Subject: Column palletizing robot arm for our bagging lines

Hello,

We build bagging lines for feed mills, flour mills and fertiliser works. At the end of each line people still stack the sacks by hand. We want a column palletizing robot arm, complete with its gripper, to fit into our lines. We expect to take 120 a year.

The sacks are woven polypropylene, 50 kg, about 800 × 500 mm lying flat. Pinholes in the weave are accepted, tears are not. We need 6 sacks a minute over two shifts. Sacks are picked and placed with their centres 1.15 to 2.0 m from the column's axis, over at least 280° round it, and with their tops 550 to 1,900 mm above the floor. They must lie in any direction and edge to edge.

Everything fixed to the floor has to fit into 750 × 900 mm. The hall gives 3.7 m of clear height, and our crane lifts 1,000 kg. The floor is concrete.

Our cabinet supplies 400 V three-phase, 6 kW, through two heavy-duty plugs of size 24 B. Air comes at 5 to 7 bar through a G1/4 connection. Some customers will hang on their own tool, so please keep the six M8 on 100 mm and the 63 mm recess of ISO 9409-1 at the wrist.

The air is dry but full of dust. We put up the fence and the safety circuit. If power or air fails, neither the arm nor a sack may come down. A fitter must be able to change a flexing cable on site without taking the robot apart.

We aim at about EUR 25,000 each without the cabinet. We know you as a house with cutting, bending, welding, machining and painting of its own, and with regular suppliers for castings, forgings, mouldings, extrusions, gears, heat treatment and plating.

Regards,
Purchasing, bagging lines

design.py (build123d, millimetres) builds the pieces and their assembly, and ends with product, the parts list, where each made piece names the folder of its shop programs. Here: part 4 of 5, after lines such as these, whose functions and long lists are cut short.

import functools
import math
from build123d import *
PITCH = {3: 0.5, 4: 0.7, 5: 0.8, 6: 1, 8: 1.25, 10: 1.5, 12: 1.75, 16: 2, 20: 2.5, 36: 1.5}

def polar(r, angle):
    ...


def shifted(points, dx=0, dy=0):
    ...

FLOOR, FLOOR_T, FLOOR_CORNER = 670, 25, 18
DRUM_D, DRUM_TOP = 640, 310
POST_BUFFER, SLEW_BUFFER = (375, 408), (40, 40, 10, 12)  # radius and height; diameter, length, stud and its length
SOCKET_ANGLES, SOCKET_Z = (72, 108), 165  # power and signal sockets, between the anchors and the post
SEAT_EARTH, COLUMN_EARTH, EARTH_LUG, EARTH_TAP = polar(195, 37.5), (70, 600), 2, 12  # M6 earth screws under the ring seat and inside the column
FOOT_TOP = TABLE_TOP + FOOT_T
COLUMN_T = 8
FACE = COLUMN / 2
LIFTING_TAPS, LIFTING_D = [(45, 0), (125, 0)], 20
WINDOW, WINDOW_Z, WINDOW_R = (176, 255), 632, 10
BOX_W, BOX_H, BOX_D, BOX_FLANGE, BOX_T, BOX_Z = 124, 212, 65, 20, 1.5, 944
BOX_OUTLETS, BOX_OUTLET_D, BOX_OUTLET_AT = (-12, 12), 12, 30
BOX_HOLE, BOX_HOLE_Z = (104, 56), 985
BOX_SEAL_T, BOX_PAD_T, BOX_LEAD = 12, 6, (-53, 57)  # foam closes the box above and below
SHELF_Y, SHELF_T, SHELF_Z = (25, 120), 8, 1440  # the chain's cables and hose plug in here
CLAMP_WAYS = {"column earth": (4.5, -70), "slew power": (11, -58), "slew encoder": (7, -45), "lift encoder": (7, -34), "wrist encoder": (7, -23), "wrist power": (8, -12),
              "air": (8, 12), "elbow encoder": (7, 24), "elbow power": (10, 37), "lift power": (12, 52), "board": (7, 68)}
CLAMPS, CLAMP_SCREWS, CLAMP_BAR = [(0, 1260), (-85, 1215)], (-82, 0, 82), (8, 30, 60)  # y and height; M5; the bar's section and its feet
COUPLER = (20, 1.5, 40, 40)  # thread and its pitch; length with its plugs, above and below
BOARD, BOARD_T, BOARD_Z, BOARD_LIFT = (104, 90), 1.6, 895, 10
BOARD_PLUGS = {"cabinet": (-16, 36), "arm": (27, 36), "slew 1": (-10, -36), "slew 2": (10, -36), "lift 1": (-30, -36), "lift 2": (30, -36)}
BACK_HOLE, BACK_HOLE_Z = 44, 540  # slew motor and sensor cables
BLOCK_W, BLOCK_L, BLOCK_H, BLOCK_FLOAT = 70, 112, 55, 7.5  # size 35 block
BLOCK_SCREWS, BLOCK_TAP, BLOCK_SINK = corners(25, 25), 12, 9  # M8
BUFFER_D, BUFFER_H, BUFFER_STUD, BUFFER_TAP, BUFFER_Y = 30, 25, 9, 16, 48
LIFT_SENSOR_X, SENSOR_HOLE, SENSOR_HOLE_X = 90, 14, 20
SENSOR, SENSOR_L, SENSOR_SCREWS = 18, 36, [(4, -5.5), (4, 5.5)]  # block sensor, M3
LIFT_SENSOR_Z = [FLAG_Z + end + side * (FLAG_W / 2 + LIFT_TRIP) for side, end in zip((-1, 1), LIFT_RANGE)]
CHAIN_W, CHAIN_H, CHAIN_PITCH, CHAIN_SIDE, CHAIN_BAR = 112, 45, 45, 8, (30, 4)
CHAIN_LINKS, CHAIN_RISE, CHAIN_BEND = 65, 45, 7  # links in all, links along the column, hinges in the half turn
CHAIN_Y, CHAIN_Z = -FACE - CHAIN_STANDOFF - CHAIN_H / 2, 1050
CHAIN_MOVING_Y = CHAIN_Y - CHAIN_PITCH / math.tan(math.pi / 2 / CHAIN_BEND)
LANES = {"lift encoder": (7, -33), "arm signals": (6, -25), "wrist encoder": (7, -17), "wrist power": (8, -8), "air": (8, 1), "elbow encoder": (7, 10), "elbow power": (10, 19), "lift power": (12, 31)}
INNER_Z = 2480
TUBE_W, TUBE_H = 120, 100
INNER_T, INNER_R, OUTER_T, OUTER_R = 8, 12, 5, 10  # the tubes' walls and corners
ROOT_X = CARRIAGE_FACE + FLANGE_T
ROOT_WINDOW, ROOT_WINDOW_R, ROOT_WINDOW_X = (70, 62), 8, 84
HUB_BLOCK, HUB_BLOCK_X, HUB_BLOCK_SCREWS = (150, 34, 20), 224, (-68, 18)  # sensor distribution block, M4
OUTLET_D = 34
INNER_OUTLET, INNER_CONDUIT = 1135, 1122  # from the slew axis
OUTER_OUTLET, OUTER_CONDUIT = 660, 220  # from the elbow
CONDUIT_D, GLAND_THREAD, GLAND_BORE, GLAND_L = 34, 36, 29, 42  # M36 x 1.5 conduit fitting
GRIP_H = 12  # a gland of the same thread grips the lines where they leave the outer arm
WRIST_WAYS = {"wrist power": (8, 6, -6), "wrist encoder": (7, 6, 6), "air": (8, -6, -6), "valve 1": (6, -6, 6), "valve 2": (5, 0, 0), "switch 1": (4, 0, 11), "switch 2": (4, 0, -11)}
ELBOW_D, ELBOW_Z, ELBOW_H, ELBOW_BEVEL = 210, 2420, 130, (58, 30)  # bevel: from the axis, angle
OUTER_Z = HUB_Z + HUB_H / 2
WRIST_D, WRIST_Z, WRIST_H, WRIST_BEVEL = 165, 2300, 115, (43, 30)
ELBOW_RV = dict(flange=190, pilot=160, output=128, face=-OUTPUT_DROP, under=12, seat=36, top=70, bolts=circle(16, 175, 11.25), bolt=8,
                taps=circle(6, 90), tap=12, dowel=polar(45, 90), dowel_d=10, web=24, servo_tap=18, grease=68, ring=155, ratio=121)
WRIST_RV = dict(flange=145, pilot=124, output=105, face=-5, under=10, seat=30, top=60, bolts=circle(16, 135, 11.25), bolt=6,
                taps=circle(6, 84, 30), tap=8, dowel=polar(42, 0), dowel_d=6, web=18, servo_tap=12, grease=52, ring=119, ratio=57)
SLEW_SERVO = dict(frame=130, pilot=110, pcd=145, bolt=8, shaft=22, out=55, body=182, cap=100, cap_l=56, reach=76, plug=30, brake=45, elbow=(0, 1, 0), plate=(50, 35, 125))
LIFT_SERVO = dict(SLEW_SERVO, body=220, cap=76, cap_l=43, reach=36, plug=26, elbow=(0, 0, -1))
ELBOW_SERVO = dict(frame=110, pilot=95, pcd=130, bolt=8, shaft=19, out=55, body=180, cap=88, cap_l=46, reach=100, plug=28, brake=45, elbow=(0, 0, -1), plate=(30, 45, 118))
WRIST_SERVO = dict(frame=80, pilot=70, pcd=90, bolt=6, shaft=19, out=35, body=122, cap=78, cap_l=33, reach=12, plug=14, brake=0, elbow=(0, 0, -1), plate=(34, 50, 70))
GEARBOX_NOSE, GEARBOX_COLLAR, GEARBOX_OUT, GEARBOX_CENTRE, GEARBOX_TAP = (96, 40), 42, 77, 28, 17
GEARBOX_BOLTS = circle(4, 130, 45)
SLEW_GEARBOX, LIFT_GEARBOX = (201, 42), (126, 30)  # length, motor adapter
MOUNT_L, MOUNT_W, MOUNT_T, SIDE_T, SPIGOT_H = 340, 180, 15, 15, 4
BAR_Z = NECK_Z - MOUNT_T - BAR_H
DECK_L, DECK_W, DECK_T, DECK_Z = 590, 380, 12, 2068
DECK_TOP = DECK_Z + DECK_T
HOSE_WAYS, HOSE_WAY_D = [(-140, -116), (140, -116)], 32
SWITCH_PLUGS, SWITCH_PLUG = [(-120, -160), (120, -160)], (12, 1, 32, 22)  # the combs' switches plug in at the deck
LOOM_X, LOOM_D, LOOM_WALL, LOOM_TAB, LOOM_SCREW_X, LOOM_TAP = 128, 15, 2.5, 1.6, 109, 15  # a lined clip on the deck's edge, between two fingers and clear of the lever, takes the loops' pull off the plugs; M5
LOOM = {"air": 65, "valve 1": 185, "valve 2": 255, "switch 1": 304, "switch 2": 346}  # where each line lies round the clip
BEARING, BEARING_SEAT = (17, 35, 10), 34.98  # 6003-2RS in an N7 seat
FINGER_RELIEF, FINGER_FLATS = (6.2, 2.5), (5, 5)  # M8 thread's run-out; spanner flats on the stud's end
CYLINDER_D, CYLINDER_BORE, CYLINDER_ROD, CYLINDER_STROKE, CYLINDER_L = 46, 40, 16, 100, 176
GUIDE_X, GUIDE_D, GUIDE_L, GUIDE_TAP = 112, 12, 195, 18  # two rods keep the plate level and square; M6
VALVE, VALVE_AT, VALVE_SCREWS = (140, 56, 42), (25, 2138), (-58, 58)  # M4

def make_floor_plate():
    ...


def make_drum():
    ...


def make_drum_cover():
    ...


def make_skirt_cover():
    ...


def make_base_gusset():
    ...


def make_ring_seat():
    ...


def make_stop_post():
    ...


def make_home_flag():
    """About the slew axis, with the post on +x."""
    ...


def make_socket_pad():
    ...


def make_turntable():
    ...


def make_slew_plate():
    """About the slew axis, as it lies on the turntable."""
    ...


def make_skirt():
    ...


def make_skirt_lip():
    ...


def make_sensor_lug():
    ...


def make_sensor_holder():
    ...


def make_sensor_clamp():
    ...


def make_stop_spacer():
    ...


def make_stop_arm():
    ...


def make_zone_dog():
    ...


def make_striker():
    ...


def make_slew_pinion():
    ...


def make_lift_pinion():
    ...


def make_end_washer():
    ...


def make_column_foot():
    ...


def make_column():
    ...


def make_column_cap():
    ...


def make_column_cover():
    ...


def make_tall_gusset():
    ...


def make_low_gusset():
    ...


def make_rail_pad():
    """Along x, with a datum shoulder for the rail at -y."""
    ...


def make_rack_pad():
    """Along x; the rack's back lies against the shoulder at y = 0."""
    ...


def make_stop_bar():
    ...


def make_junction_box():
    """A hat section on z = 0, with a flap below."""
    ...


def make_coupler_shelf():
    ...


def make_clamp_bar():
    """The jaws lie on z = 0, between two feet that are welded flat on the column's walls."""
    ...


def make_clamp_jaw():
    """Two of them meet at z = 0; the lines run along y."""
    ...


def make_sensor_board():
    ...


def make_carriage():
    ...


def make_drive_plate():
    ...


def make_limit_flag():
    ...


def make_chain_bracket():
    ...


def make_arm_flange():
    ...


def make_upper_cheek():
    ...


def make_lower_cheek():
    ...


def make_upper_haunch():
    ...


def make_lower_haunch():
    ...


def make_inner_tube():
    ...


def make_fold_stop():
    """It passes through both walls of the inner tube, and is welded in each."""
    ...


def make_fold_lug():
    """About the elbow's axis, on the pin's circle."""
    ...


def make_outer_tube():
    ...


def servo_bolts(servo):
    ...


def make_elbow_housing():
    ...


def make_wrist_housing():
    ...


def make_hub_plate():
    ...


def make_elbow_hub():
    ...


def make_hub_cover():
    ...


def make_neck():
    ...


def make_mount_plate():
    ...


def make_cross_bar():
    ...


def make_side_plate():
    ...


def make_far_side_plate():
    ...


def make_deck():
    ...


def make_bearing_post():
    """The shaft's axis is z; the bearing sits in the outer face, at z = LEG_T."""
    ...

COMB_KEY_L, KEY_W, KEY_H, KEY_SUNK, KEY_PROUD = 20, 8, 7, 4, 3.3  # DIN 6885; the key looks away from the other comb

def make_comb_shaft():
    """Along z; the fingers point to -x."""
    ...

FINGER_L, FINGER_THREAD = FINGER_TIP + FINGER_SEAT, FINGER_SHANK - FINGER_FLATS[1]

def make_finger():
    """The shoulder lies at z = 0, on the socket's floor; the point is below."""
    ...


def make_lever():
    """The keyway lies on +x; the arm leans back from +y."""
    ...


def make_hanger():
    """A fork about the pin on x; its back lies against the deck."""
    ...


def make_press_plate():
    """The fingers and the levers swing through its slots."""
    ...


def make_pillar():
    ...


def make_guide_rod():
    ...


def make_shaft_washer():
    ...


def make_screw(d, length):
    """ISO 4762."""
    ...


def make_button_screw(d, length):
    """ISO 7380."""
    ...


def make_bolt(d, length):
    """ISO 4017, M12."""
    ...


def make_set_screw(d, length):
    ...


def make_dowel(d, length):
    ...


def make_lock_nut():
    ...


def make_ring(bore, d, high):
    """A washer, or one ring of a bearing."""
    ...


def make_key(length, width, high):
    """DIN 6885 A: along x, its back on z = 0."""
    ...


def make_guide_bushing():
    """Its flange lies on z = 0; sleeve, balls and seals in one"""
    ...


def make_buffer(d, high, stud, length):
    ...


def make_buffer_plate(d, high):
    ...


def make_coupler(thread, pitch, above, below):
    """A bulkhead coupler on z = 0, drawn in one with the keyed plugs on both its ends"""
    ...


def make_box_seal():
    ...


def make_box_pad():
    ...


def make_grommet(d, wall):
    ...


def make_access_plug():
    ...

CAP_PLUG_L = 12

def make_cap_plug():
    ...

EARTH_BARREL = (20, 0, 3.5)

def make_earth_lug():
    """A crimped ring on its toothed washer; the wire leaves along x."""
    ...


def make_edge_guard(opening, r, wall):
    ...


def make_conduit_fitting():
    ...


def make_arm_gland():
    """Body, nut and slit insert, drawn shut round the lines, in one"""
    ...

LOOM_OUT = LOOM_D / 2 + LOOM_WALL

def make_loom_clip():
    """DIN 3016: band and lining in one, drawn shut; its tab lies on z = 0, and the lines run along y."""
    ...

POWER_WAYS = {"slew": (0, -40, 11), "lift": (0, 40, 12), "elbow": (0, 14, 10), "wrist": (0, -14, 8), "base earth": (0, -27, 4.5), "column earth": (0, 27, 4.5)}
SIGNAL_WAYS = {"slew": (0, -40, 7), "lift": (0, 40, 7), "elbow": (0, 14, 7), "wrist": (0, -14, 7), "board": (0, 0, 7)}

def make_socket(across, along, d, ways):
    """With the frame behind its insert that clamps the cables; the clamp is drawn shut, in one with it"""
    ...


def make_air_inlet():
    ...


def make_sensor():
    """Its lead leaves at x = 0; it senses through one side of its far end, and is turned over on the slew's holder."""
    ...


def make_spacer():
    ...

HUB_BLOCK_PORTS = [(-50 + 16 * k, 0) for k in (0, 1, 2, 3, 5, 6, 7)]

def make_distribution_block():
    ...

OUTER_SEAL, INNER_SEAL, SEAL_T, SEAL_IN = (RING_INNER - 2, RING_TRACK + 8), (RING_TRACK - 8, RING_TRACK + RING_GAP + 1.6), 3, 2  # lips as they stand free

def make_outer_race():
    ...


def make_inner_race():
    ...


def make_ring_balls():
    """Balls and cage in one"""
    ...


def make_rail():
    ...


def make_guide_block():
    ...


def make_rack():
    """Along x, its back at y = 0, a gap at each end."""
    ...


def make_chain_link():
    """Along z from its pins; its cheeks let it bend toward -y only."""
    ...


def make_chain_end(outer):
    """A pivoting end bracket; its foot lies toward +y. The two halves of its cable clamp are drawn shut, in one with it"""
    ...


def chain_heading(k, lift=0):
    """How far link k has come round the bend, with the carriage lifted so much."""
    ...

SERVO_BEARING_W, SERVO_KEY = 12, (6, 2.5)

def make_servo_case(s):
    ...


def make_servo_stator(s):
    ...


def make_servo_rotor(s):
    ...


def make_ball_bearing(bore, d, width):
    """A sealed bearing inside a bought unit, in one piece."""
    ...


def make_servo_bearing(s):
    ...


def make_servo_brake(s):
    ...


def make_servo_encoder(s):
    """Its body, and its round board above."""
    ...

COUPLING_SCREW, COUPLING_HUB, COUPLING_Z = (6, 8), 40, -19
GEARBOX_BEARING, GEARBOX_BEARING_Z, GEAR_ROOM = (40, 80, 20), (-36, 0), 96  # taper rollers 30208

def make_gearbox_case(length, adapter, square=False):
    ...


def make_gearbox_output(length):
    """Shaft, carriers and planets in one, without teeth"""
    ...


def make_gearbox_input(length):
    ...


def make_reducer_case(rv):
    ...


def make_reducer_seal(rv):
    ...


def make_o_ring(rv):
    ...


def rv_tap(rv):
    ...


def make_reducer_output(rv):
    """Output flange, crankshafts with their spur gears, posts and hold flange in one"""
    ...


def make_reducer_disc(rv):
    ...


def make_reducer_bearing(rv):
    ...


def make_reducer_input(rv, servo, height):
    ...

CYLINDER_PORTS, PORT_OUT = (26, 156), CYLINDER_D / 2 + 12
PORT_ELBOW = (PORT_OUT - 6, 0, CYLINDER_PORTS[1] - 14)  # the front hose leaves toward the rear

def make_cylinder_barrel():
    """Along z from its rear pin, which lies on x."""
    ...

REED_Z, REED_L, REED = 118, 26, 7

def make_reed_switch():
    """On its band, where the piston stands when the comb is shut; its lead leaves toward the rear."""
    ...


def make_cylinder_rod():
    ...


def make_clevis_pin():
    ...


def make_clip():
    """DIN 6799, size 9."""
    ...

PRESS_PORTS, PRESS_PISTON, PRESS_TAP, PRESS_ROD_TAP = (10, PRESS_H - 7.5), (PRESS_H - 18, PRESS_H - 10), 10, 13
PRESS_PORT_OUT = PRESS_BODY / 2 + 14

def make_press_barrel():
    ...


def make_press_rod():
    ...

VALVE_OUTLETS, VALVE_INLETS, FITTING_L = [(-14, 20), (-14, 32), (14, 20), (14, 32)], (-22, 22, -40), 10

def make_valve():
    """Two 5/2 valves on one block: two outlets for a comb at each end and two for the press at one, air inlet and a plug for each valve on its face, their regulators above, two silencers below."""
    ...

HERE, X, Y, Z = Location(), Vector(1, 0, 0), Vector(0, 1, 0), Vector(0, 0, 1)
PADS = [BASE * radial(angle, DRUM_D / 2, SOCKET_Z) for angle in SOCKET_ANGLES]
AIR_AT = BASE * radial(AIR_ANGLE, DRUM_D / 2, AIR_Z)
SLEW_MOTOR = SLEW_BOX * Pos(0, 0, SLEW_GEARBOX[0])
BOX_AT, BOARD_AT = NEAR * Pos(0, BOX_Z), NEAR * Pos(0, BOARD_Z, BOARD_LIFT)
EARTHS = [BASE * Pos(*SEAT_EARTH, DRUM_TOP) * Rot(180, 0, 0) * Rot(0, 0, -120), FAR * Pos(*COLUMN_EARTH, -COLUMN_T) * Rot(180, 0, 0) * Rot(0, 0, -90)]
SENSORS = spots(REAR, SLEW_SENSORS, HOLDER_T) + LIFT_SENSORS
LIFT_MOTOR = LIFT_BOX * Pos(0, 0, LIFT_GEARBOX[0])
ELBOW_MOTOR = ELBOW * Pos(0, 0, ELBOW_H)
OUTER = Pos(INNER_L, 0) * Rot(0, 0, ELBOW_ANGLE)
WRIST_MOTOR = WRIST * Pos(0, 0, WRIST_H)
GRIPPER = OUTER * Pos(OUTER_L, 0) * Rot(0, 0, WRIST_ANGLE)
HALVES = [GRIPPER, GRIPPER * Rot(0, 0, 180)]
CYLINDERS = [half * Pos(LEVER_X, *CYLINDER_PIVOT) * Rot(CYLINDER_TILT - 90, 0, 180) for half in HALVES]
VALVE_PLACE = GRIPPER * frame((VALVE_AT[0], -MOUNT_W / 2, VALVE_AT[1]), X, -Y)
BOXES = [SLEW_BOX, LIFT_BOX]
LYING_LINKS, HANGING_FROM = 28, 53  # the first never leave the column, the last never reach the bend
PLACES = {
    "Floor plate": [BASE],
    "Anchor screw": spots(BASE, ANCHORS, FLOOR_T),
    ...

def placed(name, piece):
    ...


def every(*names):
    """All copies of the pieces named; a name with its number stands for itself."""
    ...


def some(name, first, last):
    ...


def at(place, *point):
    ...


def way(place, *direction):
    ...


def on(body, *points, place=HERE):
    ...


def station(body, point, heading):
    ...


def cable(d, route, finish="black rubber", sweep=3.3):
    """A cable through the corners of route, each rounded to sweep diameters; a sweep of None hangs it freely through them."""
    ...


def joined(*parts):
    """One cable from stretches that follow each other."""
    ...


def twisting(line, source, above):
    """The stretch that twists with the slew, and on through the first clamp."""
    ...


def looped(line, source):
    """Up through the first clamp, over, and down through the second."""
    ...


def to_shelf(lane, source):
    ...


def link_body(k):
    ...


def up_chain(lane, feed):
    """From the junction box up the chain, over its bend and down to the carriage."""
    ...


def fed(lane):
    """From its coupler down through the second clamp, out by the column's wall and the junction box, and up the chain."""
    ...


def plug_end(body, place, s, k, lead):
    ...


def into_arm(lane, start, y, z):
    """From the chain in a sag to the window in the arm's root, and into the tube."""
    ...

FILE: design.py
CONDUIT_ENDS = INNER_Z - TUBE_H / 2 - GLAND_L, OUTER_Z - TUBE_H / 2 - GLAND_L
CONDUIT_LOW = 2002


def conduit(d, dx=0, dy=0):
    """The hanging loop from the inner arm to the outer."""
    a, b = Vector(INNER_CONDUIT + dx, dy, CONDUIT_ENDS[0]), at(OUTER, OUTER_CONDUIT - dx, dy, CONDUIT_ENDS[1])
    r, along = math.hypot(b.X - a.X, b.Y - a.Y) / 2, Vector(b.X - a.X, b.Y - a.Y).normalized()
    low = CONDUIT_LOW + dx
    stations = [("carriage", a, -Z), ("carriage", Vector(a.X, a.Y, low + r), -Z), ("carriage", Vector(a.X, a.Y, low) + along * r, along), ("outer arm", b, Z)]
    return {"d": d, "finish": "black plastic", "through": [station(*s) for s in stations]}


def to_wrist(line, inside, rise, beyond):
    """Down the conduit, along the outer arm and out through the gland in its top, which it leaves upright for so far."""
    (d, dx, dy), z, mouth = WRIST_WAYS[line], inside[-1][1].Z, OUTER_Z + TUBE_H / 2 + GRIP_H
    gland = on("outer arm", (OUTER_OUTLET - dx, dy, mouth), (OUTER_OUTLET - dx, dy, mouth + rise), place=OUTER)
    return (cable(d, inside + on("carriage", (INNER_CONDUIT + dx, dy, z), (INNER_CONDUIT + dx, dy, CONDUIT_ENDS[0]))), conduit(d, dx, dy),
            cable(d, on("outer arm", (OUTER_CONDUIT - dx, dy, CONDUIT_ENDS[1]), (OUTER_CONDUIT - dx, dy, OUTER_Z + 2 * dx), (OUTER_OUTLET - dx, dy, OUTER_Z + 2 * dx), place=OUTER) + gland[:1]),
            cable(d, gland + beyond, sweep=None))


def to_gripper(line, inside, rise, loop, end):
    """On from the outer arm in a loop that lets the wrist turn, up through the clip on the deck, and to its plug."""
    d = WRIST_WAYS[line][0]
    (x, y), = shifted([polar((LOOM_D - d) / 2, LOOM[line])], LOOM_X, -DECK_W / 2 - LOOM_OUT)
    below, clip, above = on("gripper", (x, y, loop[-1][1].Z), (x, y, DECK_Z), (x, y, end[0][1].Z), place=GRIPPER)
    return *to_wrist(line, inside, rise, loop + [below, clip]), cable(d, [clip, above] + end)


TERMINAL_H = 7


def board_plug(name, rise):
    x, y = BOARD_PLUGS[name]
    return on("column", (x, y, rise), (x, y, BOARD_T + TERMINAL_H), place=BOARD_AT)


def harness():
    power, signal = ({name: (pad, x, y) for name, (x, y, _) in ways.items()} for pad, ways in zip(PADS, (POWER_WAYS, SIGNAL_WAYS)))
    sources = {f"{axis} {kind}": socket[axis] for axis in ("lift", "elbow", "wrist") for kind, socket in (("power", power), ("encoder", signal))}
    runs = [to_shelf(lane, source) for lane, source in {**sources, "air": (AIR_AT, 0, 0)}.items()]
    # slew servo: down again from the clamps, and out by the column's back
    for k, (line, source, y) in enumerate((("slew power", power["slew"], 7), ("slew encoder", signal["slew"], -5))):
        down, hole = (-100 + 14 * k, -92), BACK_HOLE_Z - 7
        inside = on("column", (*down, 1000), (*down, hole), (down[0], y, hole))
        outside = on("column", (-205, y, hole), (-205, 90 + 12 * k, BACK_HOLE_Z + 30), (-310, 90 + 12 * k, 620), (-380, 150, 690 + 70 * k))
        runs.append(cable(CLAMP_WAYS[line][0], looped(line, source) + inside + outside + plug_end("column", SLEW_MOTOR, SLEW_SERVO, k, 70)))
    # earth wires of 6 mm2, from the power socket to the base and, in a black torsion sheath, to the column
    lugs = [on(body, Vector(EARTH_BARREL) + X * 25, EARTH_BARREL, place=lug) for body, lug in zip(("base", "column"), EARTHS)]
    pad, x, y = power["base earth"]
    runs.append(cable(4.5, on("base", (x, y, 4), (x, y, -60), (x - 40, y, -60), (x - 40, DRUM_TOP - EARTH_BARREL[2] - SOCKET_Z, -60), place=pad) + lugs[0], "#7fa832 plastic"))
    runs.append(cable(4.5, twisting("column earth", power["column earth"], 30) + on("column", (-COLUMN_EARTH[0], 130, CLAMPS[0][1] + 30)) + lugs[1]))
    # lift servo and brake
    run, start = fed("lift power")
    sweep = on("carriage", (31, CHAIN_MOVING_Y, 2380), (200, -250, 2290), (380, -105, 2235))
    runs.append(joined(run, cable(12, start + sweep + plug_end("carriage", LIFT_MOTOR, LIFT_SERVO, 0, 40), sweep=None)))
    run, start = fed("lift encoder")
    sweep = on("carriage", (-33, CHAIN_MOVING_Y, 2230), (110, -300, 2165), (230, -210, 2250), (400, -115, 2262))
    runs.append(joined(run, cable(7, start + sweep + plug_end("carriage", LIFT_MOTOR, LIFT_SERVO, 1, 90), sweep=None)))
    # elbow servo
    for k, (lane, y, z) in enumerate((("elbow power", 14, 14), ("elbow encoder", 0, 14))):
        run, start = fed(lane)
        sag, inside = into_arm(lane, start, y, z)
        d, x, side = LANES[lane][0], INNER_OUTLET + 4 - 8 * k, 11 * k - 5
        out = on("carriage", (x, side, INNER_Z + z), (x, side, INNER_Z + 88)) + on("carriage", (1225, 30 * k - 15, 2585 + 25 * k)) * k
        runs.append(joined(run, sag, cable(d, inside + out + plug_end("carriage", ELBOW_MOTOR, ELBOW_SERVO, k, 36))))
    # wrist servo
    for k, (lane, y) in enumerate((("wrist power", -14), ("wrist encoder", -24))):
        run, start = fed(lane)
        sag, inside = into_arm(lane, start, y, 2)
        runs.append(joined(run, sag, *to_wrist(lane, inside, 28 + 24 * k, plug_end("outer arm", WRIST_MOTOR, WRIST_SERVO, k, 28 + 14 * k))))
    # air, and a cable for each valve and each switch: they hang in loops that let the wrist turn
    run, start = fed("air")
    sag, inside = into_arm("air", start, 4, -14)
    loop = on("outer arm", (790, -75, 2430), (858, -115, 2375), place=OUTER)
    loop += on("gripper", (-190, -125, 2140), (-250, -215, 2080), (-90, -225, 1960), (10, -275, 1815), (260, -275, 1950), (350, -275, 2100), (200, -275, 2110), (185, -195, 1885), place=GRIPPER)
    inlets = [on("gripper", (x, 0, VALVE[2] + FITTING_L + lead), (x, 0, VALVE[2] + FITTING_L), place=VALVE_PLACE) for x, lead in zip(VALVE_INLETS, (45, 30, 60))]
    runs.append(joined(run, sag, *to_gripper("air", inside, 28, loop, inlets[1])))
    loops = [on("outer arm", (750, -78 - aside, 2428), (850, -115 - aside, 2295), place=OUTER)
             + on("gripper", *[(x, y - aside, z) for x, y, z in ((-58, -208, 2112), (150, -232, 2045), (150, -232, 1950), (20, -240, 1850))], place=GRIPPER) for aside in (0, 7, 13, 19)]
    block_at = PLACES["Distribution block"][0]
    window = ROOT_X + ROOT_WINDOW_X
    for k, inlet in enumerate(inlets[::2]):
        port, z, aside = HUB_BLOCK_PORTS[k], INNER_Z - 8 - 8 * k, 8 * k
        inside = on("carriage", (*port, HUB_BLOCK[2] + 3), (*port, 61 + aside), place=block_at) + on("carriage", (window + 22, -121 - aside, z), (window + 22, -25, z), (700, -25, z))
        runs.append(joined(*to_gripper(f"valve {k + 1}", inside, 38 + 8 * k, loops[k], inlet)))
    # the two combs' switches: a cable through the arms, and the switch's own lead under the deck
    for k, (cylinder, (x, y)) in enumerate(zip(CYLINDERS, SWITCH_PLUGS)):
        port, side, z = HUB_BLOCK_PORTS[2 + 2 * k], 2 * k - 1, INNER_Z + 20 - 6 * k
        arch = on("carriage", (*port, HUB_BLOCK[2] + 3), (*port, 56), place=block_at) + on("carriage", (window + 70, -125, INNER_Z + 62 + 14 * k), (window - 60, -130, INNER_Z + 62 + 14 * k), (window - 25, -120, z), (window - 25, -80, z))
        inside = on("carriage", (window - 25, -80, z), (window - 25, 32, z), (700, 32, z))
        plug = on("gripper", (x, y, 2160), (x, y, DECK_TOP + SWITCH_PLUG[2]), place=GRIPPER)
        runs.append(joined(cable(4, arch, "#8d949c plastic", None), *to_gripper(f"switch {k + 1}", inside, 54 - 36 * k, loops[2 + k], plug)))
        lead = on("gripper", (x, y, DECK_TOP - SWITCH_PLUG[3]), (x, y, 2042), (x, y + 32, 2042), (side * 84, -105, 2056), *[(84, 105, 2056)] * k, place=GRIPPER)
        runs.append(cable(4, lead + on(f"barrel {k + 1}", *[(0, CYLINDER_D / 2 + 2, REED_Z - back) for back in (60, 0)], place=cylinder)))
    runs.append(conduit(CONDUIT_D))
    # signals: cabinet to board, board to the arm's distribution block
    x = BOARD_PLUGS["cabinet"][0]
    runs.append(cable(7, looped("board", signal["board"]) + on("column", (50, -62, 1100), (x, -62, 1025), (x, -62, BOX_HOLE_Z - 10), (x, -198, BOX_HOLE_Z - 10)) + board_plug("cabinet", 38)))
    run, start = up_chain("arm signals", board_plug("arm", 44)[::-1] + on("column", (LANES["arm signals"][1], -204, 990), (LANES["arm signals"][1], CHAIN_Y, 1025)))
    sweep = on("carriage", (-25, CHAIN_MOVING_Y, 2378), (160, -290, 2320), (300, -190, 2360), (320, -110, INNER_Z - 4)) + on("carriage", (-HUB_BLOCK[0] / 2 - 30, 0, 12), (-HUB_BLOCK[0] / 2, 0, 12), place=block_at)
    runs.append(joined(run, cable(6, start + sweep, sweep=None)))
    # limit sensors; the slew sensors' leads pass the hand opening, where their spare length hangs
    for k, sensor in enumerate(SENSORS):
        side, lead = 2 * (k % 2) - 1, on("column", (0, 0, SENSOR / 2), (-24, 0, SENSOR / 2), place=sensor)
        if k < 2:
            x, y, sill = 45 * k - 62, -168 - 6 * k, WINDOW_Z - WINDOW[1] / 2
            lead += on("column", (-352, -side * 40, 490), (-300, -side * 84, 520), (-205, -side * 60, BACK_HOLE_Z + 8), (-190, -side * 6, BACK_HOLE_Z + 8), (-110, -side * 6, BACK_HOLE_Z + 8), (x + 20, -110, sill + 14), (x + 20, y, sill + 14))
            loop = on("column", (x + 20, y, sill + 14), (x - 55, y, sill + 14), (x - 55, y, FOOT_TOP + 4), (x + 55, y, FOOT_TOP + 4), (x + 55, y, sill + 20), (x + 5, -118, sill + 26), (side * 8, -115, 720), (side * 12, -FACE - BOX_OUTLET_AT, 745))
            runs.append(cable(4, lead[:-1] + loop + on("column", (side * 12, -FACE - BOX_OUTLET_AT, BOARD_Z - 46)) + board_plug(f"slew {k + 1}", 0)[1:], sweep=11))
        elif k == 2:  # round the column's back and into the box from above
            z, out, (x, y) = LIFT_SENSOR_Z[0], FACE + 3, (BOX_LEAD[0], -FACE - BOX_LEAD[1])
            lead += on("column", (20, out, z), (-out, out, z), (-out, -out, z - 12), (-105, -out, 1068), (x - 30, y, 1066), (x, y, 1066), (x, y, 1000), (-38, -195, 960))
            runs.append(cable(4, lead + board_plug("lift 1", 35), "#5a382c plastic"))
        else:
            z, x = LIFT_SENSOR_Z[1], 38
            lead = lead[:1] + on("column", (SENSOR_HOLE_X + 48, FACE + SENSOR / 2, z), (SENSOR_HOLE_X + 28, FACE + 24, z), (SENSOR_HOLE_X, FACE + 24, z), (SENSOR_HOLE_X, 110, z), (100, -128, SHELF_Z + 200), (100, -128, BOX_HOLE_Z - 16), (x, -128, BOX_HOLE_Z - 16), (x, -195, BOX_HOLE_Z - 16))
            runs.append(cable(4, lead + board_plug("lift 2", 35)))
    # hoses from the valve to the three cylinders
    def outlet(side, k):
        return at(GRIPPER.inverse() * VALVE_PLACE, side * (VALVE[0] / 2 + FITTING_L), *VALVE_OUTLETS[k])

    for n, (side, cylinder, (hole, _)) in enumerate(zip((-1, 1), CYLINDERS, HOSE_WAYS)):
        for k, end in enumerate(([(*PORT_ELBOW[:2], 56), PORT_ELBOW], [(PORT_OUT + 28, 0, CYLINDER_PORTS[0]), (PORT_OUT, 0, CYLINDER_PORTS[0])])):
            start, x, bend = outlet(side, k), hole + 10 * k - 5, at(GRIPPER.inverse() * cylinder, *end[0])
            z = DECK_Z - 20 if n else bend.Z
            route = [start, (x, start.Y, start.Z), (x, start.Y, z)] + [(x, bend.Y, z)] * (bend.Y - start.Y > 30)
            runs.append(cable(6, on("gripper", *route, place=GRIPPER) + on(f"barrel {n + 1}", *end, place=cylinder), "black plastic"))
    for k, port in enumerate(PRESS_PORTS):
        start, x, z = outlet(1, 2 + k), MOUNT_L / 2 + 22 + 8 * k, DECK_TOP + port
        low = min(z, BAR_Z - 12)  # under the cross bar
        route = [start, (x, start.Y, start.Z), (x, -30, low), (GUIDE_X - 15, -30, low), (PRESS_PORT_OUT + 25, 0, z), (PRESS_PORT_OUT, 0, z)]
        runs.append(cable(6, on("gripper", *route, place=GRIPPER), "black plastic"))
    return runs


# ---------------------------------------------------------------- the product's lists
S235, S355, DC01, C45, ALUMINIUM, STAINLESS = "mild steel S235", "structural steel S355", "steel DC01", "steel C45", "aluminium 6061-T6", "stainless steel 304"
GREY, BLACK = "#8d8f91 paint", "#232528 paint"
SLEW_BUFFER_UNIT = "polyurethane buffer 40 x 40 with a steel strike plate, 65 J, M10 stud"


def made(material, finish, *names, **more):
    return {name: {"folder": name.lower().replace(" ", "_"), "material": material, "finish": finish, **more} for name in names}


def unit(bought, parts, material="steel"):
    """The parts of one bought unit: name -> finish, grams, and any threads."""
    return {name: {"bought": bought, "material": material, "finish": finish, "grams": grams, **({"threads": [t for group in more for t in group]} if more else {})} for name, (finish, grams, *more) in parts.items()}


def threads(points, d, z0, z1, male=False, pitch=None):
    return [{"male": male, "d": d, "pitch": pitch or PITCH[d], "from": [*p, z0], "to": [*p, z1]} for p in points]


def coupling_thread(servo, z, hub):
    d, z = COUPLING_SCREW[0], z + COUPLING_Z
    return [{"male": False, "d": d, "pitch": PITCH[d], "from": [-hub / 2, 0, z], "to": [-servo["shaft"] / 2 - SERVO_KEY[1] - 0.3, 0, z]}]


def servo_unit(name, bought, grams, brake=0):
    shares = {"stator": ("copper", 0.4), "rotor": ("steel", 0.24), "rotor bearing": ("steel", 0.014)}
    return {**unit(bought, {f"{name} servo case": (BLACK, round(0.32 * grams)), f"{name} encoder": ("green plastic", 70)}, "aluminium"),
            **unit(bought, {f"{name} {part}": (finish, round(grams * share)) for part, (finish, share) in shares.items()}), **unit(bought, {f"{name} brake": ("steel", brake)} if brake else {})}


def coupler_unit(name, bought, sizes, grams):
    return unit(bought, {name: ("nickel", grams, threads([(0, 0)], sizes[0], 0, 1.5 - DECK_T, True, sizes[1]))}, "brass")


def gearbox_unit(name, bought, length, case, output):
    taps = threads(servo_bolts(SLEW_SERVO), 8, length, length - 20) + threads(GEARBOX_BOLTS, 8, 0, GEARBOX_TAP)
    return unit(bought, {f"{name} gearbox case": ("#6f6d6b paint", case, taps), f"{name} gearbox output": ("steel", output, threads([(0, 0)], 12, -GEARBOX_OUT, GEARBOX_CENTRE - GEARBOX_OUT)),
                         f"{name} gearbox input": ("steel", 400, coupling_thread(SLEW_SERVO, length, COUPLING_HUB + 4)), f"{name} gearbox bearing": ("steel", 420)})

def reducer_unit(name, bought, rv, servo, height, grams):
    parts = {f"{name} reducer {part}": ("steel", round(grams * share)) for part, share in (("case", 0.34), ("disc", 0.072), ("bearing", 0.024))}
    parts[f"{name} reducer input"] = ("steel", 260, coupling_thread(servo, height, COUPLING_HUB))
    parts[f"{name} reducer output"] = ("steel", round(0.435 * grams), threads(rv["taps"], rv["tap"], rv["face"], rv["face"] + rv_tap(rv)), threads([(0, 0)], 6, rv["face"], rv["face"] + 15))
    return {**unit(bought, parts), **unit(bought, {f"{name} reducer seal": ("black rubber", 12), f"{name} reducer O-ring": ("black rubber", 4)}, "rubber NBR")}


def put(names, origin, travel):
    return {"put": every(*names) if isinstance(names, list) else [names] if names.startswith("@") else every(names), "from": [round(c, 4) for c in origin], "travel": travel}


def led(copies, *moves):
    """Round a corner: the moves lead from the place outward."""
    return {"put": copies, "path": [vector(move) for move in moves]}


def screwed(name, *copies):
    """Screws come along their own axes; those that look the same way share a step."""
    steps = {}
    for copy, place in zip(every(name), PLACES[name]):
        if not copies or int(copy.rpartition("-")[2]) in copies:
            steps.setdefault(tuple(round(c, 4) + 0 for c in way(place, 0, 0, 1)), []).append(copy)
    travel = 260 if name.endswith("servo screw") else 70 if name == "Coupling screw" else SCREWS.get(name, (0, 0, 15))[-1] + 25
    return [put(names, origin, travel) for origin, names in steps.items()]


def servo_parts(name):
    return [f"{name} {part}" for part in ("servo case", "stator", "rotor bearing", "encoder")] + [f"{name} brake"] * (f"{name} brake" in PLACES)


def gearbox_parts(name):
    return [f"{name} gearbox {part}" for part in ("case", "bearing", "output", "input")]


def reducer_parts(name):
    return [f"{name} reducer {part}" for part in ("case", "seal", "O-ring", "bearing", "output", "disc")]


def reducer_steps(name, k, dowel=None):
    """The reducer goes in from below; its input gear goes on the servo first, and in from above with it."""
    motor = [put([*servo_parts(name), f"{name} rotor"], Z, 50), put(f"{name} reducer input", -Z, 70), *screwed("Coupling screw", k)]
    bench = [{"group": f"{name} reducer", "steps": [put(reducer_parts(name), Z, 50), put(dowel, -Z, 25)]}] if dowel else []
    return [*bench, put(f"@{name} reducer" if dowel else reducer_parts(name), -Z, 140), *screwed(f"{name} reducer screw"), {"group": f"{name} servo", "steps": motor}, put(f"@{name} servo", Z, 100), *screwed(f"{name} servo screw"),
            *screwed("Grease plug", 2 * k - 5, 2 * k - 4, k + 2)]


def gearbox_steps(name, k, plate):
    """Plate and pinion go on at the bench; the plate is then slid to the backlash and screwed down."""
    out = way(BOXES[k - 1], 0, 0, -1)
    bench = [put(gearbox_parts(name), -out, 90), put(plate, out, 90), *screwed(f"{name} gearbox screw"), put(f"{name} pinion", out, 60), put(f"End washer-{k}", out, 30), *screwed("Pinion screw", k)]
    return [{"group": f"{name} drive", "steps": bench}, put(f"@{name} drive", -out, 130), put(f"{plate} washer", -out, 20), *screwed(f"{plate} screw"),
            put([*servo_parts(name), f"{name} rotor"], -out, 70), *screwed(f"{name} servo screw"), *screwed("Coupling screw", k)]


def comb_steps(k):
    half, ends = HALVES[k - 1], (2 * k - 1, 2 * k)
    along, outward = way(half, 1, 0, 0), way(half, 0, 1, 0)
    steps = [put(f"Comb shaft-{k}", Z, 50), put(f"Lever key-{k}", outward, 15), put(f"Lever-{k}", -along, 290), *screwed("Lever set screw", k),
             put(some("Finger", 7 * k - 6, 7 * k), -Z, 50), put(some("Finger nut", 7 * k - 6, 7 * k), Z, 25)]
    for n, end in zip(ends, (along, -along)):
        steps += [put(f"Bearing post-{n}", end, 40), put([f"Comb bearing outer ring-{n}", f"Comb bearing inner ring-{n}"], end, 25), put(f"Shaft washer-{n}", end, 15), *screwed("Shaft screw", n)]
    return [{"group": f"comb {k}", "steps": steps}, put(f"@comb {k}", -Z, 120)]


def vector(v):
    return [round(c, 4) for c in v]


def hinge(name, parent, body, place, axis, **more):
    return {"name": name, "type": "hinge", "on": parent, "moves": body, "at": vector(place), "axis": vector(axis), **more}


def slide(name, parent, body, place, axis, travel):
    return {"name": name, "type": "slide", "on": parent, "moves": body, "at": vector(place), "axis": vector(axis), "range": travel}


def joins(kind, firsts, seconds):
    """Each of the first copies to the second, or one to one."""
    firsts, seconds = every(*firsts), every(*seconds)
    return [[a, seconds[k * len(seconds) // len(firsts)], kind] for k, a in enumerate(firsts)]


# Screws by their use: standard, thread, length. All that turn with a shaft or ride on the gripper, and the pillar, are set in thread locker;
# the grease plugs and the flanges of the elbow's and the wrist's servo are bedded in sealant; the earth screws sit on bare steel
SCREWS = {name: size for size, names in {
    ("ISO4762", 16, 30): ["Foot screw"],
    ("ISO4762", 12, 75): ["Inner race screw"],
    ("ISO4762", 12, 60): ["Outer race screw"],
    ("ISO4762", 12, 50): ["Stop arm screw"],
    ("ISO4762", 12, 45): ["Levelling screw"],
    ("ISO4762", 12, 40): ["Arm screw"],
    ("ISO4762", 12, 35): ["Hub screw", "Slew plate screw"],
    ("ISO4762", 12, 30): ["Dog screw"],
    ("ISO4762", 10, 35): ["Drive plate screw"],
    ("ISO4762", 8, 80): ["Neck screw"],
    ("ISO4762", 8, 40): ["Elbow reducer screw"],
    ("ISO4762", 8, 35): ["Rack screw"],
    ("ISO4762", 8, 30): ["Tool screw", "Post screw", "Slew gearbox screw"],
    ("ISO4762", 8, 25): ["Rail screw", "Block screw", "Lift gearbox screw", "Slew servo screw", "Lift servo screw", "Elbow servo screw", "Deck screw", "Bracket screw"],
    ("ISO4762", 6, 30): ["Wrist reducer screw", "Mount screw"],
    ("ISO4762", 6, 25): ["Hanger screw", "Side screw"],
    ("ISO4762", 6, 20): ["Wrist servo screw", "Press screw"],
    ("ISO4762", 6, 16): ["Home flag screw"],
    ("ISO4762", 6, 10): ["Holder screw", "Earth screw"],
    ("ISO4762", 5, 50): ["Clamp screw"],
    ("ISO4762", 5, 20): ["Fixed end screw", "Moving end screw"],
    ("ISO4762", 5, 16): ["Flag screw"],
    ("ISO4762", 4, 45): ["Valve screw"],
    ("ISO4762", 4, 25): ["Distribution screw"],
    ("ISO4762", 4, 12): ["Socket screw", "Bushing screw"],
    ("ISO4762", 3, 25): ["Sensor clamp screw", "Sensor screw"],
    ("ISO4762", 3, 10): ["Band screw"],
    ("ISO4762", 3, 6): ["Board screw"],
    ("ISO7380", 8, 16): ["Press plate screw"],
    ("ISO7380", 6, 16): ["Shaft screw", "Guide rod screw"],
    ("ISO7380", 6, 10): ["Grease plug"],
    ("ISO4017", 12, 25): ["Pinion screw"],
    ("ISO7380", 5, 12): ["Loom screw"],
    ("ISO7380", 5, 10): ["Box screw", "Cover screw"],
    ("ISO7380", 5, 8): ["Hatch screw"],
}.items() for name in names}
BRIGHT_SCREWS = ("Levelling screw", "Stop arm screw", "Dog screw", "Sensor clamp screw", "Hatch screw", "Holder screw", "Box screw", "Fixed end screw", "Moving end screw", "Shaft screw", "Side screw", "Cover screw", "Earth screw", "Grease plug")


def screws(name):
    standard, d, length = SCREWS[name]
    return placed(name, {"ISO4762": make_screw, "ISO7380": make_button_screw, "ISO4017": make_bolt}[standard](d, length))


CHAIN_RANGE, FREE_LINKS = (-3, 30), range(LYING_LINKS, HANGING_FROM + 1)


def chain_bend(k, lift=0):
    return chain_heading(k, lift) - chain_heading(k - 1, lift)


def show(*moves):
    pose, steps, stride = dict.fromkeys(("slew", "lift", "elbow", "wrist", "grip 1", "grip 2", "press"), 0), [], 2 * CHAIN_PITCH
    for seconds, goal in moves:
        start, count = dict(pose), max(round(abs(goal.get("lift", pose["lift"]) - pose["lift"]) / stride), 1)
        for n in range(1, count + 1):
            pose.update({axis: round(start[axis] + (end - start[axis]) * n / count, 2) for axis, end in goal.items()})
            knee = CHAIN_RISE + round(pose["lift"] / stride)
            chain = {link_body(k): round(chain_bend(k, pose["lift"]) - chain_bend(k), 2) for k in FREE_LINKS[1:-1] if k - knee not in (2, 4)}
            steps.append({"move": {**pose, **chain}, "seconds": round(seconds / count, 3), "steady": count > 1})
    return steps


if __name__ == "__main__":
    assembly = Compound(children=[
        *placed("Floor plate", make_floor_plate()),  # Floor plate
        *placed("Anchor screw", make_screw(20, FLOOR_T)),  # Anchor screw
        *screws("Levelling screw"),  # Levelling screw
        *placed("Drum", make_drum()),  # Drum
        *placed("Base gusset", make_base_gusset()),  # Base gusset
        *placed("Ring seat", make_ring_seat()),  # Ring seat
        *placed("Stop post", make_stop_post()),  # Stop post
        *placed("Home flag", make_home_flag()),  # Home flag
        *placed("Home flag washer", make_ring(6.4, 12, 1.6)),  # Home flag washer
        *screws("Home flag screw"),  # Home flag screw
        *placed("Drum cover", make_drum_cover()),  # Drum cover
        *placed("Skirt cover", make_skirt_cover()),  # Skirt cover
        *screws("Hatch screw"),  # Hatch screw
        *placed("Socket pad", make_socket_pad()),  # Socket pad
        *placed("Power socket", make_socket(2, 12, 3.5, POWER_WAYS)),  # Power socket
        *placed("Signal socket", make_socket(4, 16, 2.5, SIGNAL_WAYS)),  # Signal socket
        *screws("Socket screw"),  # Socket screw
        *placed("Air inlet", make_air_inlet()),  # Air inlet
        *placed("Earth lug", make_earth_lug()),  # Earth lug
        *screws("Earth screw"),  # Earth screw
        *placed("Slew buffer", make_buffer(*SLEW_BUFFER)),  # Slew buffer
        *placed("Slew buffer plate", make_buffer_plate(*SLEW_BUFFER[:2])),  # Slew buffer plate
        *placed("Outer race", make_outer_race()),  # Outer race
        *placed("Ring balls", make_ring_balls()),  # Ring balls
        *placed("Inner race", make_inner_race()),  # Inner race
        *placed("Outer race seal", make_ring(*OUTER_SEAL, SEAL_T)),  # Outer race seal
        *placed("Inner race seal", make_ring(*INNER_SEAL, SEAL_T)),  # Inner race seal
        *screws("Outer race screw"),  # Outer race screw
        *screws("Inner race screw"),  # Inner race screw
        *placed("Turntable", make_turntable()),  # Turntable
        *placed("Skirt", make_skirt()),  # Skirt
        *placed("Skirt lip", make_skirt_lip()),  # Skirt lip
        *placed("Sensor lug", make_sensor_lug()),  # Sensor lug
        *placed("Sensor holder", make_sensor_holder()),  # Sensor holder
        *screws("Holder screw"),  # Holder screw
        *placed("Limit sensor", make_sensor()),  # Limit sensor
        *screws("Sensor screw"),  # Sensor screw
        *placed("Sensor clamp", make_sensor_clamp()),  # Sensor clamp
        *screws("Sensor clamp screw"),  # Sensor clamp screw
        *placed("Stop spacer", make_stop_spacer()),  # Stop spacer
        *placed("Stop arm", make_stop_arm()),  # Stop arm
        *screws("Stop arm screw"),  # Stop arm screw
        *placed("Striker", make_striker()),  # Striker
        *placed("Zone dog", make_zone_dog()),  # Zone dog
        *placed("Dog washer", make_ring(13, 24, 2.5)),  # Dog washer
        *screws("Dog screw"),  # Dog screw
        *placed("Slew plate", make_slew_plate()),  # Slew plate
        *placed("Slew plate washer", make_ring(13, 24, 2.5)),  # Slew plate washer
        *screws("Slew plate screw"),  # Slew plate screw
        *placed("Slew gearbox case", make_gearbox_case(*SLEW_GEARBOX)),  # Slew gearbox case
        *placed("Slew gearbox output", make_gearbox_output(SLEW_GEARBOX[0])),  # Slew gearbox output
        *placed("Slew gearbox input", make_gearbox_input(SLEW_GEARBOX[0])),  # Slew gearbox input
        *placed("Slew gearbox bearing", make_ball_bearing(*GEARBOX_BEARING)),  # Slew gearbox bearing
        *placed("Slew pinion", make_slew_pinion()),  # Slew pinion
        *screws("Slew gearbox screw"),  # Slew gearbox screw
        *placed("Slew servo case", make_servo_case(SLEW_SERVO)),  # Slew servo case
        *placed("Slew stator", make_servo_stator(SLEW_SERVO)),  # Slew stator
        *placed("Slew rotor", make_servo_rotor(SLEW_SERVO)),  # Slew rotor
        *placed("Slew encoder", make_servo_encoder(SLEW_SERVO)),  # Slew encoder
        *placed("Slew rotor bearing", make_servo_bearing(SLEW_SERVO)),  # Slew rotor bearing
        *screws("Slew servo screw"),  # Slew servo screw
        *placed("Slew brake", make_servo_brake(SLEW_SERVO)),  # Slew brake
        *placed("Coupling screw", make_set_screw(*COUPLING_SCREW)),  # Coupling screw
        *placed("End washer", make_end_washer()),  # End washer
        *screws("Pinion screw"),  # Pinion screw
        *placed("Column foot", make_column_foot()),  # Column foot
        *screws("Foot screw"),  # Foot screw
        *placed("Access plug", make_access_plug()),  # Access plug
        *placed("Foot dowel", make_dowel(10, 30)),  # Foot dowel
        *placed("Column", make_column()),  # Column
        *placed("Column cap", make_column_cap()),  # Column cap
        *placed("Cap plug", make_cap_plug()),  # Cap plug
        *placed("Column cover", make_column_cover()),  # Column cover
        *placed("Tall gusset", make_tall_gusset()),  # Tall gusset
        *placed("Low gusset", make_low_gusset()),  # Low gusset
        *placed("Rail pad", make_rail_pad()),  # Rail pad
        *placed("Rack pad", make_rack_pad()),  # Rack pad
        *placed("Stop bar", make_stop_bar()),  # Stop bar
        *placed("Lift buffer", make_buffer(BUFFER_D, BUFFER_H, 8, BUFFER_STUD)),  # Lift buffer
        *placed("Rail", make_rail()),  # Rail
        *screws("Rail screw"),  # Rail screw
        *placed("Guide block", make_guide_block()),  # Guide block
        *placed("Rack", make_rack()),  # Rack
        *screws("Rack screw"),  # Rack screw
        *placed("Edge guard", make_edge_guard(BOX_HOLE, WINDOW_R, COLUMN_T)),  # Edge guard
        *placed("Back grommet", make_grommet(BACK_HOLE, COLUMN_T)),  # Back grommet
        *placed("Sensor grommet", make_grommet(SENSOR_HOLE, COLUMN_T)),  # Sensor grommet
        *placed("Box grommet", make_grommet(BOX_OUTLET_D, BOX_T)),  # Box grommet
        *placed("Board spacer", make_spacer()),  # Board spacer
        *placed("Sensor board", make_sensor_board()),  # Sensor board
        *screws("Board screw"),  # Board screw
        *placed("Junction box", make_junction_box()),  # Junction box
        *screws("Box screw"),  # Box screw
        *placed("Box seal", make_box_seal()),  # Box seal
        *placed("Box pad", make_box_pad()),  # Box pad
        *placed("Coupler shelf", make_coupler_shelf()),  # Coupler shelf
        *placed("Clamp bar", make_clamp_bar()),  # Clamp bar
        *placed("Clamp jaw", make_clamp_jaw()),  # Clamp jaw
        *placed("Clamp washer", make_ring(5.3, 10, 1)),  # Clamp washer
        *screws("Clamp screw"),  # Clamp screw
        *placed("Motor coupler", make_coupler(*COUPLER)),  # Motor coupler
        *placed("Encoder coupler", make_coupler(*COUPLER)),  # Encoder coupler
        *placed("Air coupler", make_coupler(*COUPLER)),  # Air coupler
        *placed("Chain fixed end", make_chain_end(True)),  # Chain fixed end
        *placed("Chain link", make_chain_link()),  # Chain link
        *placed("Chain moving end", make_chain_end(False)),  # Chain moving end
        *screws("Fixed end screw"),  # Fixed end screw
        *screws("Moving end screw"),  # Moving end screw
        *placed("Carriage", make_carriage()),  # Carriage
        *screws("Block screw"),  # Block screw
        *placed("Drive plate", make_drive_plate()),  # Drive plate
        *placed("Drive plate washer", make_ring(10.5, 20, 2)),  # Drive plate washer
        *screws("Drive plate screw"),  # Drive plate screw
        *placed("Lift gearbox case", make_gearbox_case(*LIFT_GEARBOX, square=True)),  # Lift gearbox case
        *placed("Lift gearbox output", make_gearbox_output(LIFT_GEARBOX[0])),  # Lift gearbox output
        *placed("Lift gearbox input", make_gearbox_input(LIFT_GEARBOX[0])),  # Lift gearbox input
        *placed("Lift gearbox bearing", make_ball_bearing(*GEARBOX_BEARING)),  # Lift gearbox bearing
        *placed("Lift pinion", make_lift_pinion()),  # Lift pinion
        *screws("Lift gearbox screw"),  # Lift gearbox screw
        *placed("Lift servo case", make_servo_case(LIFT_SERVO)),  # Lift servo case
        *placed("Lift stator", make_servo_stator(LIFT_SERVO)),  # Lift stator
        *placed("Lift rotor", make_servo_rotor(LIFT_SERVO)),  # Lift rotor
        *placed("Lift encoder", make_servo_encoder(LIFT_SERVO)),  # Lift encoder
        *placed("Lift rotor bearing", make_servo_bearing(LIFT_SERVO)),  # Lift rotor bearing
        *screws("Lift servo screw"),  # Lift servo screw
        *placed("Lift brake", make_servo_brake(LIFT_SERVO)),  # Lift brake
        *placed("Limit flag", make_limit_flag()),  # Limit flag
        *screws("Flag screw"),  # Flag screw
        *placed("Chain bracket", make_chain_bracket()),  # Chain bracket
        *screws("Bracket screw"),  # Bracket screw
        *placed("Arm flange", make_arm_flange()),  # Arm flange
        *screws("Arm screw"),  # Arm screw
        *placed("Arm dowel", make_dowel(10, 30)),  # Arm dowel
        *placed("Inner tube", make_inner_tube()),  # Inner tube
        *placed("Upper cheek", make_upper_cheek()),  # Upper cheek
        *placed("Lower cheek", make_lower_cheek()),  # Lower cheek
        *placed("Upper haunch", make_upper_haunch()),  # Upper haunch
        *placed("Lower haunch", make_lower_haunch()),  # Lower haunch
        *placed("Window guard", make_edge_guard(ROOT_WINDOW, ROOT_WINDOW_R, INNER_T)),  # Window guard
        *placed("Distribution block", make_distribution_block()),  # Distribution block
        *screws("Distribution screw"),  # Distribution screw
        *placed("Arm grommet", make_grommet(OUTLET_D, INNER_T)),  # Arm grommet
        *placed("Arm gland", make_arm_gland()),  # Arm gland
        *placed("Conduit fitting", make_conduit_fitting()),  # Conduit fitting
        *placed("Fold stop", make_fold_stop()),  # Fold stop
        *placed("Elbow housing", make_elbow_housing()),  # Elbow housing
        *placed("Elbow reducer case", make_reducer_case(ELBOW_RV)),  # Elbow reducer case
        *placed("Elbow reducer seal", make_reducer_seal(ELBOW_RV)),  # Elbow reducer seal
        *placed("Elbow reducer input", make_reducer_input(ELBOW_RV, ELBOW_SERVO, ELBOW_H)),  # Elbow reducer input
        *placed("Elbow reducer output", make_reducer_output(ELBOW_RV)),  # Elbow reducer output
        *placed("Elbow reducer bearing", make_reducer_bearing(ELBOW_RV)),  # Elbow reducer bearing
        *placed("Elbow reducer disc", make_reducer_disc(ELBOW_RV)),  # Elbow reducer disc
        *placed("Elbow reducer O-ring", make_o_ring(ELBOW_RV)),  # Elbow reducer O-ring
        *screws("Elbow reducer screw"),  # Elbow reducer screw
        *placed("Elbow servo case", make_servo_case(ELBOW_SERVO)),  # Elbow servo case
        *placed("Elbow stator", make_servo_stator(ELBOW_SERVO)),  # Elbow stator
        *placed("Elbow rotor", make_servo_rotor(ELBOW_SERVO)),  # Elbow rotor
        *placed("Elbow encoder", make_servo_encoder(ELBOW_SERVO)),  # Elbow encoder
        *placed("Elbow rotor bearing", make_servo_bearing(ELBOW_SERVO)),  # Elbow rotor bearing
        *screws("Elbow servo screw"),  # Elbow servo screw
        *placed("Elbow brake", make_servo_brake(ELBOW_SERVO)),  # Elbow brake
        *placed("Elbow hub", make_elbow_hub()),  # Elbow hub
        *placed("Hub plate", make_hub_plate()),  # Hub plate
        *screws("Hub screw"),  # Hub screw
        *placed("Hub dowel", make_dowel(10, 24)),  # Hub dowel
        *placed("Hub cover", make_hub_cover()),  # Hub cover
        *screws("Cover screw"),  # Cover screw
        *placed("Outer tube", make_outer_tube()),  # Outer tube
        *placed("Fold lug", make_fold_lug()),  # Fold lug
        *placed("Wrist housing", make_wrist_housing()),  # Wrist housing
        *placed("Wrist reducer case", make_reducer_case(WRIST_RV)),  # Wrist reducer case
        *placed("Wrist reducer seal", make_reducer_seal(WRIST_RV)),  # Wrist reducer seal
        *placed("Wrist reducer input", make_reducer_input(WRIST_RV, WRIST_SERVO, WRIST_H)),  # Wrist reducer input
        *placed("Wrist reducer output", make_reducer_output(WRIST_RV)),  # Wrist reducer output
        *placed("Wrist reducer bearing", make_reducer_bearing(WRIST_RV)),  # Wrist reducer bearing
        *placed("Wrist reducer disc", make_reducer_disc(WRIST_RV)),  # Wrist reducer disc
        *placed("Wrist reducer O-ring", make_o_ring(WRIST_RV)),  # Wrist reducer O-ring
        *screws("Wrist reducer screw"),  # Wrist reducer screw
        *placed("Wrist servo case", make_servo_case(WRIST_SERVO)),  # Wrist servo case
        *placed("Wrist stator", make_servo_stator(WRIST_SERVO)),  # Wrist stator
        *placed("Wrist rotor", make_servo_rotor(WRIST_SERVO)),  # Wrist rotor
        *placed("Wrist encoder", make_servo_encoder(WRIST_SERVO)),  # Wrist encoder
        *placed("Wrist rotor bearing", make_servo_bearing(WRIST_SERVO)),  # Wrist rotor bearing
        *screws("Wrist servo screw"),  # Wrist servo screw
        *screws("Grease plug"),  # Grease plug
        *placed("Neck", make_neck()),  # Neck
        *screws("Neck screw"),  # Neck screw
        *placed("Neck dowel", make_dowel(6, 20)),  # Neck dowel
        *placed("Mount plate", make_mount_plate()),  # Mount plate
        *screws("Tool screw"),  # Tool screw
        *screws("Mount screw"),  # Mount screw
        *placed("Mount dowel", make_dowel(6, 20)),  # Mount dowel
        *placed("Cross bar", make_cross_bar()),  # Cross bar
        *placed("Side plate", make_side_plate()),  # Side plate
        *placed("Far side plate", make_far_side_plate()),  # Far side plate
        *screws("Side screw"),  # Side screw
        *placed("Deck", make_deck()),  # Deck
        *screws("Deck screw"),  # Deck screw
        *placed("Switch coupler", make_coupler(*SWITCH_PLUG)),  # Switch coupler
        *placed("Loom clip", make_loom_clip()),  # Loom clip
        *screws("Loom screw"),  # Loom screw
        *screws("Press screw"),  # Press screw
        *placed("Guide bushing", make_guide_bushing()),  # Guide bushing
        *screws("Bushing screw"),  # Bushing screw
        *placed("Bearing post", make_bearing_post()),  # Bearing post
        *screws("Post screw"),  # Post screw
        *placed("Comb bearing outer ring", make_ring(22.9, *BEARING[1:])),  # Comb bearing outer ring
        *placed("Comb bearing inner ring", make_ring(BEARING[0], 22.8, BEARING[2])),  # Comb bearing inner ring
        *placed("Shaft washer", make_shaft_washer()),  # Shaft washer
        *screws("Shaft screw"),  # Shaft screw
        *placed("Comb shaft", make_comb_shaft()),  # Comb shaft
        *placed("Finger", make_finger()),  # Finger
        *placed("Finger nut", make_lock_nut()),  # Finger nut
        *placed("Lever", make_lever()),  # Lever
        *placed("Lever key", make_key(COMB_KEY_L, KEY_W, KEY_H)),  # Lever key
        *placed("Lever set screw", make_set_screw(6, 10)),  # Lever set screw
        *placed("Hanger", make_hanger()),  # Hanger
        *screws("Hanger screw"),  # Hanger screw
        *placed("Comb cylinder", make_cylinder_barrel()),  # Comb cylinder
        *placed("Comb cylinder rod", make_cylinder_rod()),  # Comb cylinder rod
        *placed("Reed switch", make_reed_switch()),  # Reed switch
        *screws("Band screw"),  # Band screw
        *placed("Clevis pin", make_clevis_pin()),  # Clevis pin
        *placed("Pin clip", make_clip()),  # Pin clip
        *placed("Press cylinder", make_press_barrel()),  # Press cylinder
        *placed("Press cylinder rod", make_press_rod()),  # Press cylinder rod
        *placed("Pillar", make_pillar()),  # Pillar
        *placed("Press plate", make_press_plate()),  # Press plate
        *screws("Press plate screw"),  # Press plate screw
        *placed("Guide rod", make_guide_rod()),  # Guide rod
        *screws("Guide rod screw"),  # Guide rod screw
        *placed("Valve block", make_valve()),  # Valve block
        *screws("Valve screw"),  # Valve screw
    ])

    product = {
        "name": "Column palletizer, four axes",
        "yearly": 120,
        "pieces": {
            **made(S235, GREY, "Floor plate", "Drum", "Base gusset", "Stop post", "Socket pad", "Skirt", "Skirt lip", "Sensor lug", "Column cap", "Tall gusset", "Low gusset", "Rail pad", "Rack pad", "Stop bar",
                   "Upper cheek", "Lower cheek", "Upper haunch", "Lower haunch", "Fold lug", "Coupler shelf", "Clamp bar"),
            **made(S355, GREY, "Ring seat", "Turntable", "Column foot", "Carriage", "Drive plate", "Arm flange", "Inner tube", "Outer tube", "Elbow housing", "Elbow hub", "Hub plate", "Wrist housing",
                   "Chain bracket", "Fold stop", "Striker", "Slew plate"),
            **made(S355, GREY, "Column", inside="#1c1d1f paint"),
            **made(DC01, GREY, "Hub cover", "Drum cover", "Skirt cover", "Column cover"),
            **made(DC01, "#a2a3a3 paint", "Junction box"),
            **made(S235, "zinc steel", "Sensor holder", "Sensor clamp", "Stop spacer", "Zone dog", "Home flag"),
            **made("acetal (POM)", "black plastic", "Clamp jaw"),
            **made(S355, "zinc steel", "Stop arm", "End washer", "Limit flag"),
            **made(S235, "#2e3032 paint", "Press plate"),
            **made(C45, "blackened steel", "Slew pinion", "Lift pinion"),
            **made(ALUMINIUM, GREY, "Neck"),
            **made(ALUMINIUM, "aluminium", "Mount plate", "Cross bar", "Side plate", "Far side plate", "Deck", "Bearing post", "Hanger", "Pillar"),
            **made("hardened shaft steel", "chrome", "Guide rod"),
            **made(STAINLESS, "stainless steel", "Lever", "Shaft washer", "Comb shaft"),
            **made(STAINLESS, "stainless steel", "Finger", threads=threads([(0, 0)], 8, FINGER_RELIEF[1], FINGER_THREAD, True)),
            **made("FR4", "green plastic", "Sensor board"),
            **{name: {"bought": f"{standard} M{d}x{length}", **({"finish": "zinc steel"} if name in BRIGHT_SCREWS else {})} for name, (standard, d, length) in SCREWS.items()},
            **unit("concrete anchor screw, 20 shank, socket head", {"Anchor screw": ("zinc steel", 150)}),  # drawn as far as the floor's face
            "Coupling screw": {"bought": "ISO4026 M6x8"},
            "Lever set screw": {"bought": "ISO4026 M6x10"},
            "Finger nut": {"bought": "ISO7040 M8"},
            "Dog washer": {"bought": "ISO7089 M12"},
            "Slew plate washer": {"bought": "ISO7089 M12"},
            "Drive plate washer": {"bought": "ISO7089 M10"},
            "Home flag washer": {"bought": "ISO7089 M6"},
            "Clamp washer": {"bought": "ISO7089 M5"},
            "Foot dowel": {"bought": "ISO2338 10x30"},
            "Arm dowel": {"bought": "ISO2338 10x30"},
            "Hub dowel": {"bought": "ISO2338 10x24"},
            "Neck dowel": {"bought": "ISO2338 6x20"},
            "Mount dowel": {"bought": "ISO2338 6x20"},
            "Pin clip": {"bought": "DIN6799 9"},
            "Comb bearing outer ring": {"bought": "BEARING 6003"},
            "Comb bearing inner ring": {"bought": "BEARING 6003"},
            **unit("parallel key DIN 6885 A 8x7x20", {"Lever key": ("steel", 8)}),
            **unit("grooved clevis pin 12x34", {"Clevis pin": ("zinc steel", 35)}),
            **unit("hexagon spacer M3x10, male and female", {"Board spacer": ("brass", 2, threads([(0, 0)], 3, 0, -6, True), threads([(0, 0)], 3, BOARD_LIFT, BOARD_LIFT - 7))}, "brass"),
            **unit(RING := "four-point ball slewing ring, external gear, module 5, 96 teeth", {"Outer race": ("steel", 26000), "Ring balls": ("steel", 2300), "Inner race": ("steel", 19000)}),
            **unit(RING, {"Outer race seal": ("black rubber", 30), "Inner race seal": ("black rubber", 30)}, "rubber NBR"),
            **servo_unit("Slew", "AC servo motor, 130 frame, 400 V 2 kW, 6.4 N m, 3000 rpm, 17-bit absolute encoder, thermal protector, spring brake 24 V 12 N m", 9500, 2000),
            **servo_unit("Lift", "AC servo motor, 130 frame, 400 V 2 kW, 6.4 N m, 3000 rpm, 17-bit absolute encoder, thermal protector, spring brake 24 V 16 N m", 9500, 2000),
            **servo_unit("Elbow", "AC servo motor, 110 frame, 400 V 1.2 kW, 3.8 N m, 3000 rpm, 17-bit absolute encoder, thermal protector, spring brake 24 V 8 N m", 6000, 1400),
            **servo_unit("Wrist", "AC servo motor, 80 frame, 400 V 750 W, 2.4 N m, 3000 rpm, 17-bit absolute encoder, thermal protector", 2700),
            **gearbox_unit("Slew", "planetary gearbox, size 115, 35:1, 300 N m rated, 540 peak, long nose with taper rollers for 12 kN at 25 from its collar, shaft DIN 5480", SLEW_GEARBOX[0], 7300, 3100),
            **gearbox_unit("Lift", "planetary gearbox, size 115, 15:1, 208 N m rated, 375 peak, long nose with taper rollers for 12 kN at 25 from its collar, shaft DIN 5480", LIFT_GEARBOX[0], 6900, 2000),
            **reducer_unit("Elbow", "cycloidal reducer, size 40E, 121:1, 412 N m", ELBOW_RV, ELBOW_SERVO, ELBOW_H, 9300),
            **reducer_unit("Wrist", "cycloidal reducer, size 20E, 57:1, 167 N m", WRIST_RV, WRIST_SERVO, WRIST_H, 4700),
            **unit("linear guide, size 35: profile rail 2220 with two ball blocks", {"Rail": ("#55575a steel", 14000), "Guide block": ("#5a5b5d steel", 1450, threads(BLOCK_SCREWS, 8, BLOCK_H, BLOCK_H - BLOCK_TAP))}),
            **unit("gear rack, module 3, 29 x 29 x 2000, C45 with hardened teeth", {"Rack": ("blackened steel", 11400)}),
            **unit("cable chain 34 x 96, pitch 45, R100, with pivoting ends and their cable clamps", {name: ("#2b2e33 plastic", grams) for name, grams in (("Chain link", 70), ("Chain fixed end", 105), ("Chain moving end", 105))}, "PA6-GF30"),
            **unit("polyurethane buffer 30 x 25, M8 stud", {"Lift buffer": ("#d08a36 plastic", 30, threads([(0, 0)], 8, 0, -BUFFER_STUD, True))}, "TPU"),
            **unit(SLEW_BUFFER_UNIT, {"Slew buffer": ("#d08a36 plastic", 80, threads([(0, 0)], SLEW_BUFFER[2], 0, -SLEW_BUFFER[3], True))}, "TPU"),
            **unit(SLEW_BUFFER_UNIT, {"Slew buffer plate": ("steel", 39)}),
            **unit("self-adhesive foam sealing strip, 12 thick", {"Box seal": ("black rubber", 12)}, "foam"),
            **unit("self-adhesive foam sealing strip, 6 thick", {"Box pad": ("black rubber", 6)}, "foam"),
            **coupler_unit("Motor coupler", "bulkhead coupler M20x1.5 with two keyed motor plugs, 7 poles, 630 V 16 A", COUPLER, 110),
            **coupler_unit("Encoder coupler", "bulkhead coupler M20x1.5 with two keyed and shielded signal plugs, 9 poles", COUPLER, 100),
            **coupler_unit("Air coupler", "push-in bulkhead union M20x1.5 for 8 mm tube", COUPLER, 70),
            **coupler_unit("Switch coupler", "bulkhead coupler M12x1 with two keyed M8 plugs, 3 poles", SWITCH_PLUG, 25),
            **unit("push-in plug for a 22 hole", {"Access plug": ("#77797b rubber", 5)}, "rubber EPDM"),
            **unit("threaded blanking plug M20", {"Cap plug": ("#77797b plastic", 5, threads([(0, 0)], LIFTING_D, 0, -CAP_PLUG_L, True))}, "PA6"),
            **unit("low cable gland M36x1.5 with a slit clamping insert for seven lines", {"Arm gland": ("black plastic", 30, threads([(0, 0)], GLAND_THREAD, 0, -8, True))}, "PA6"),
            **unit("rubber-lined cable clamp DIN 3016, 15 x 12", {"Loom clip": ("black rubber", 8)}),
            **unit("ring terminal M6 for 6 mm2, with toothed washer", {"Earth lug": ("nickel", 4)}, "copper"),
            **unit("grommet for a 34 hole", {"Arm grommet": ("black rubber", 5)}, "rubber EPDM"),
            **unit("grommet for a 44 hole", {"Back grommet": ("black rubber", 9)}, "rubber EPDM"),
            **unit("grommet for a 14 hole", {"Sensor grommet": ("black rubber", 2)}, "rubber EPDM"),
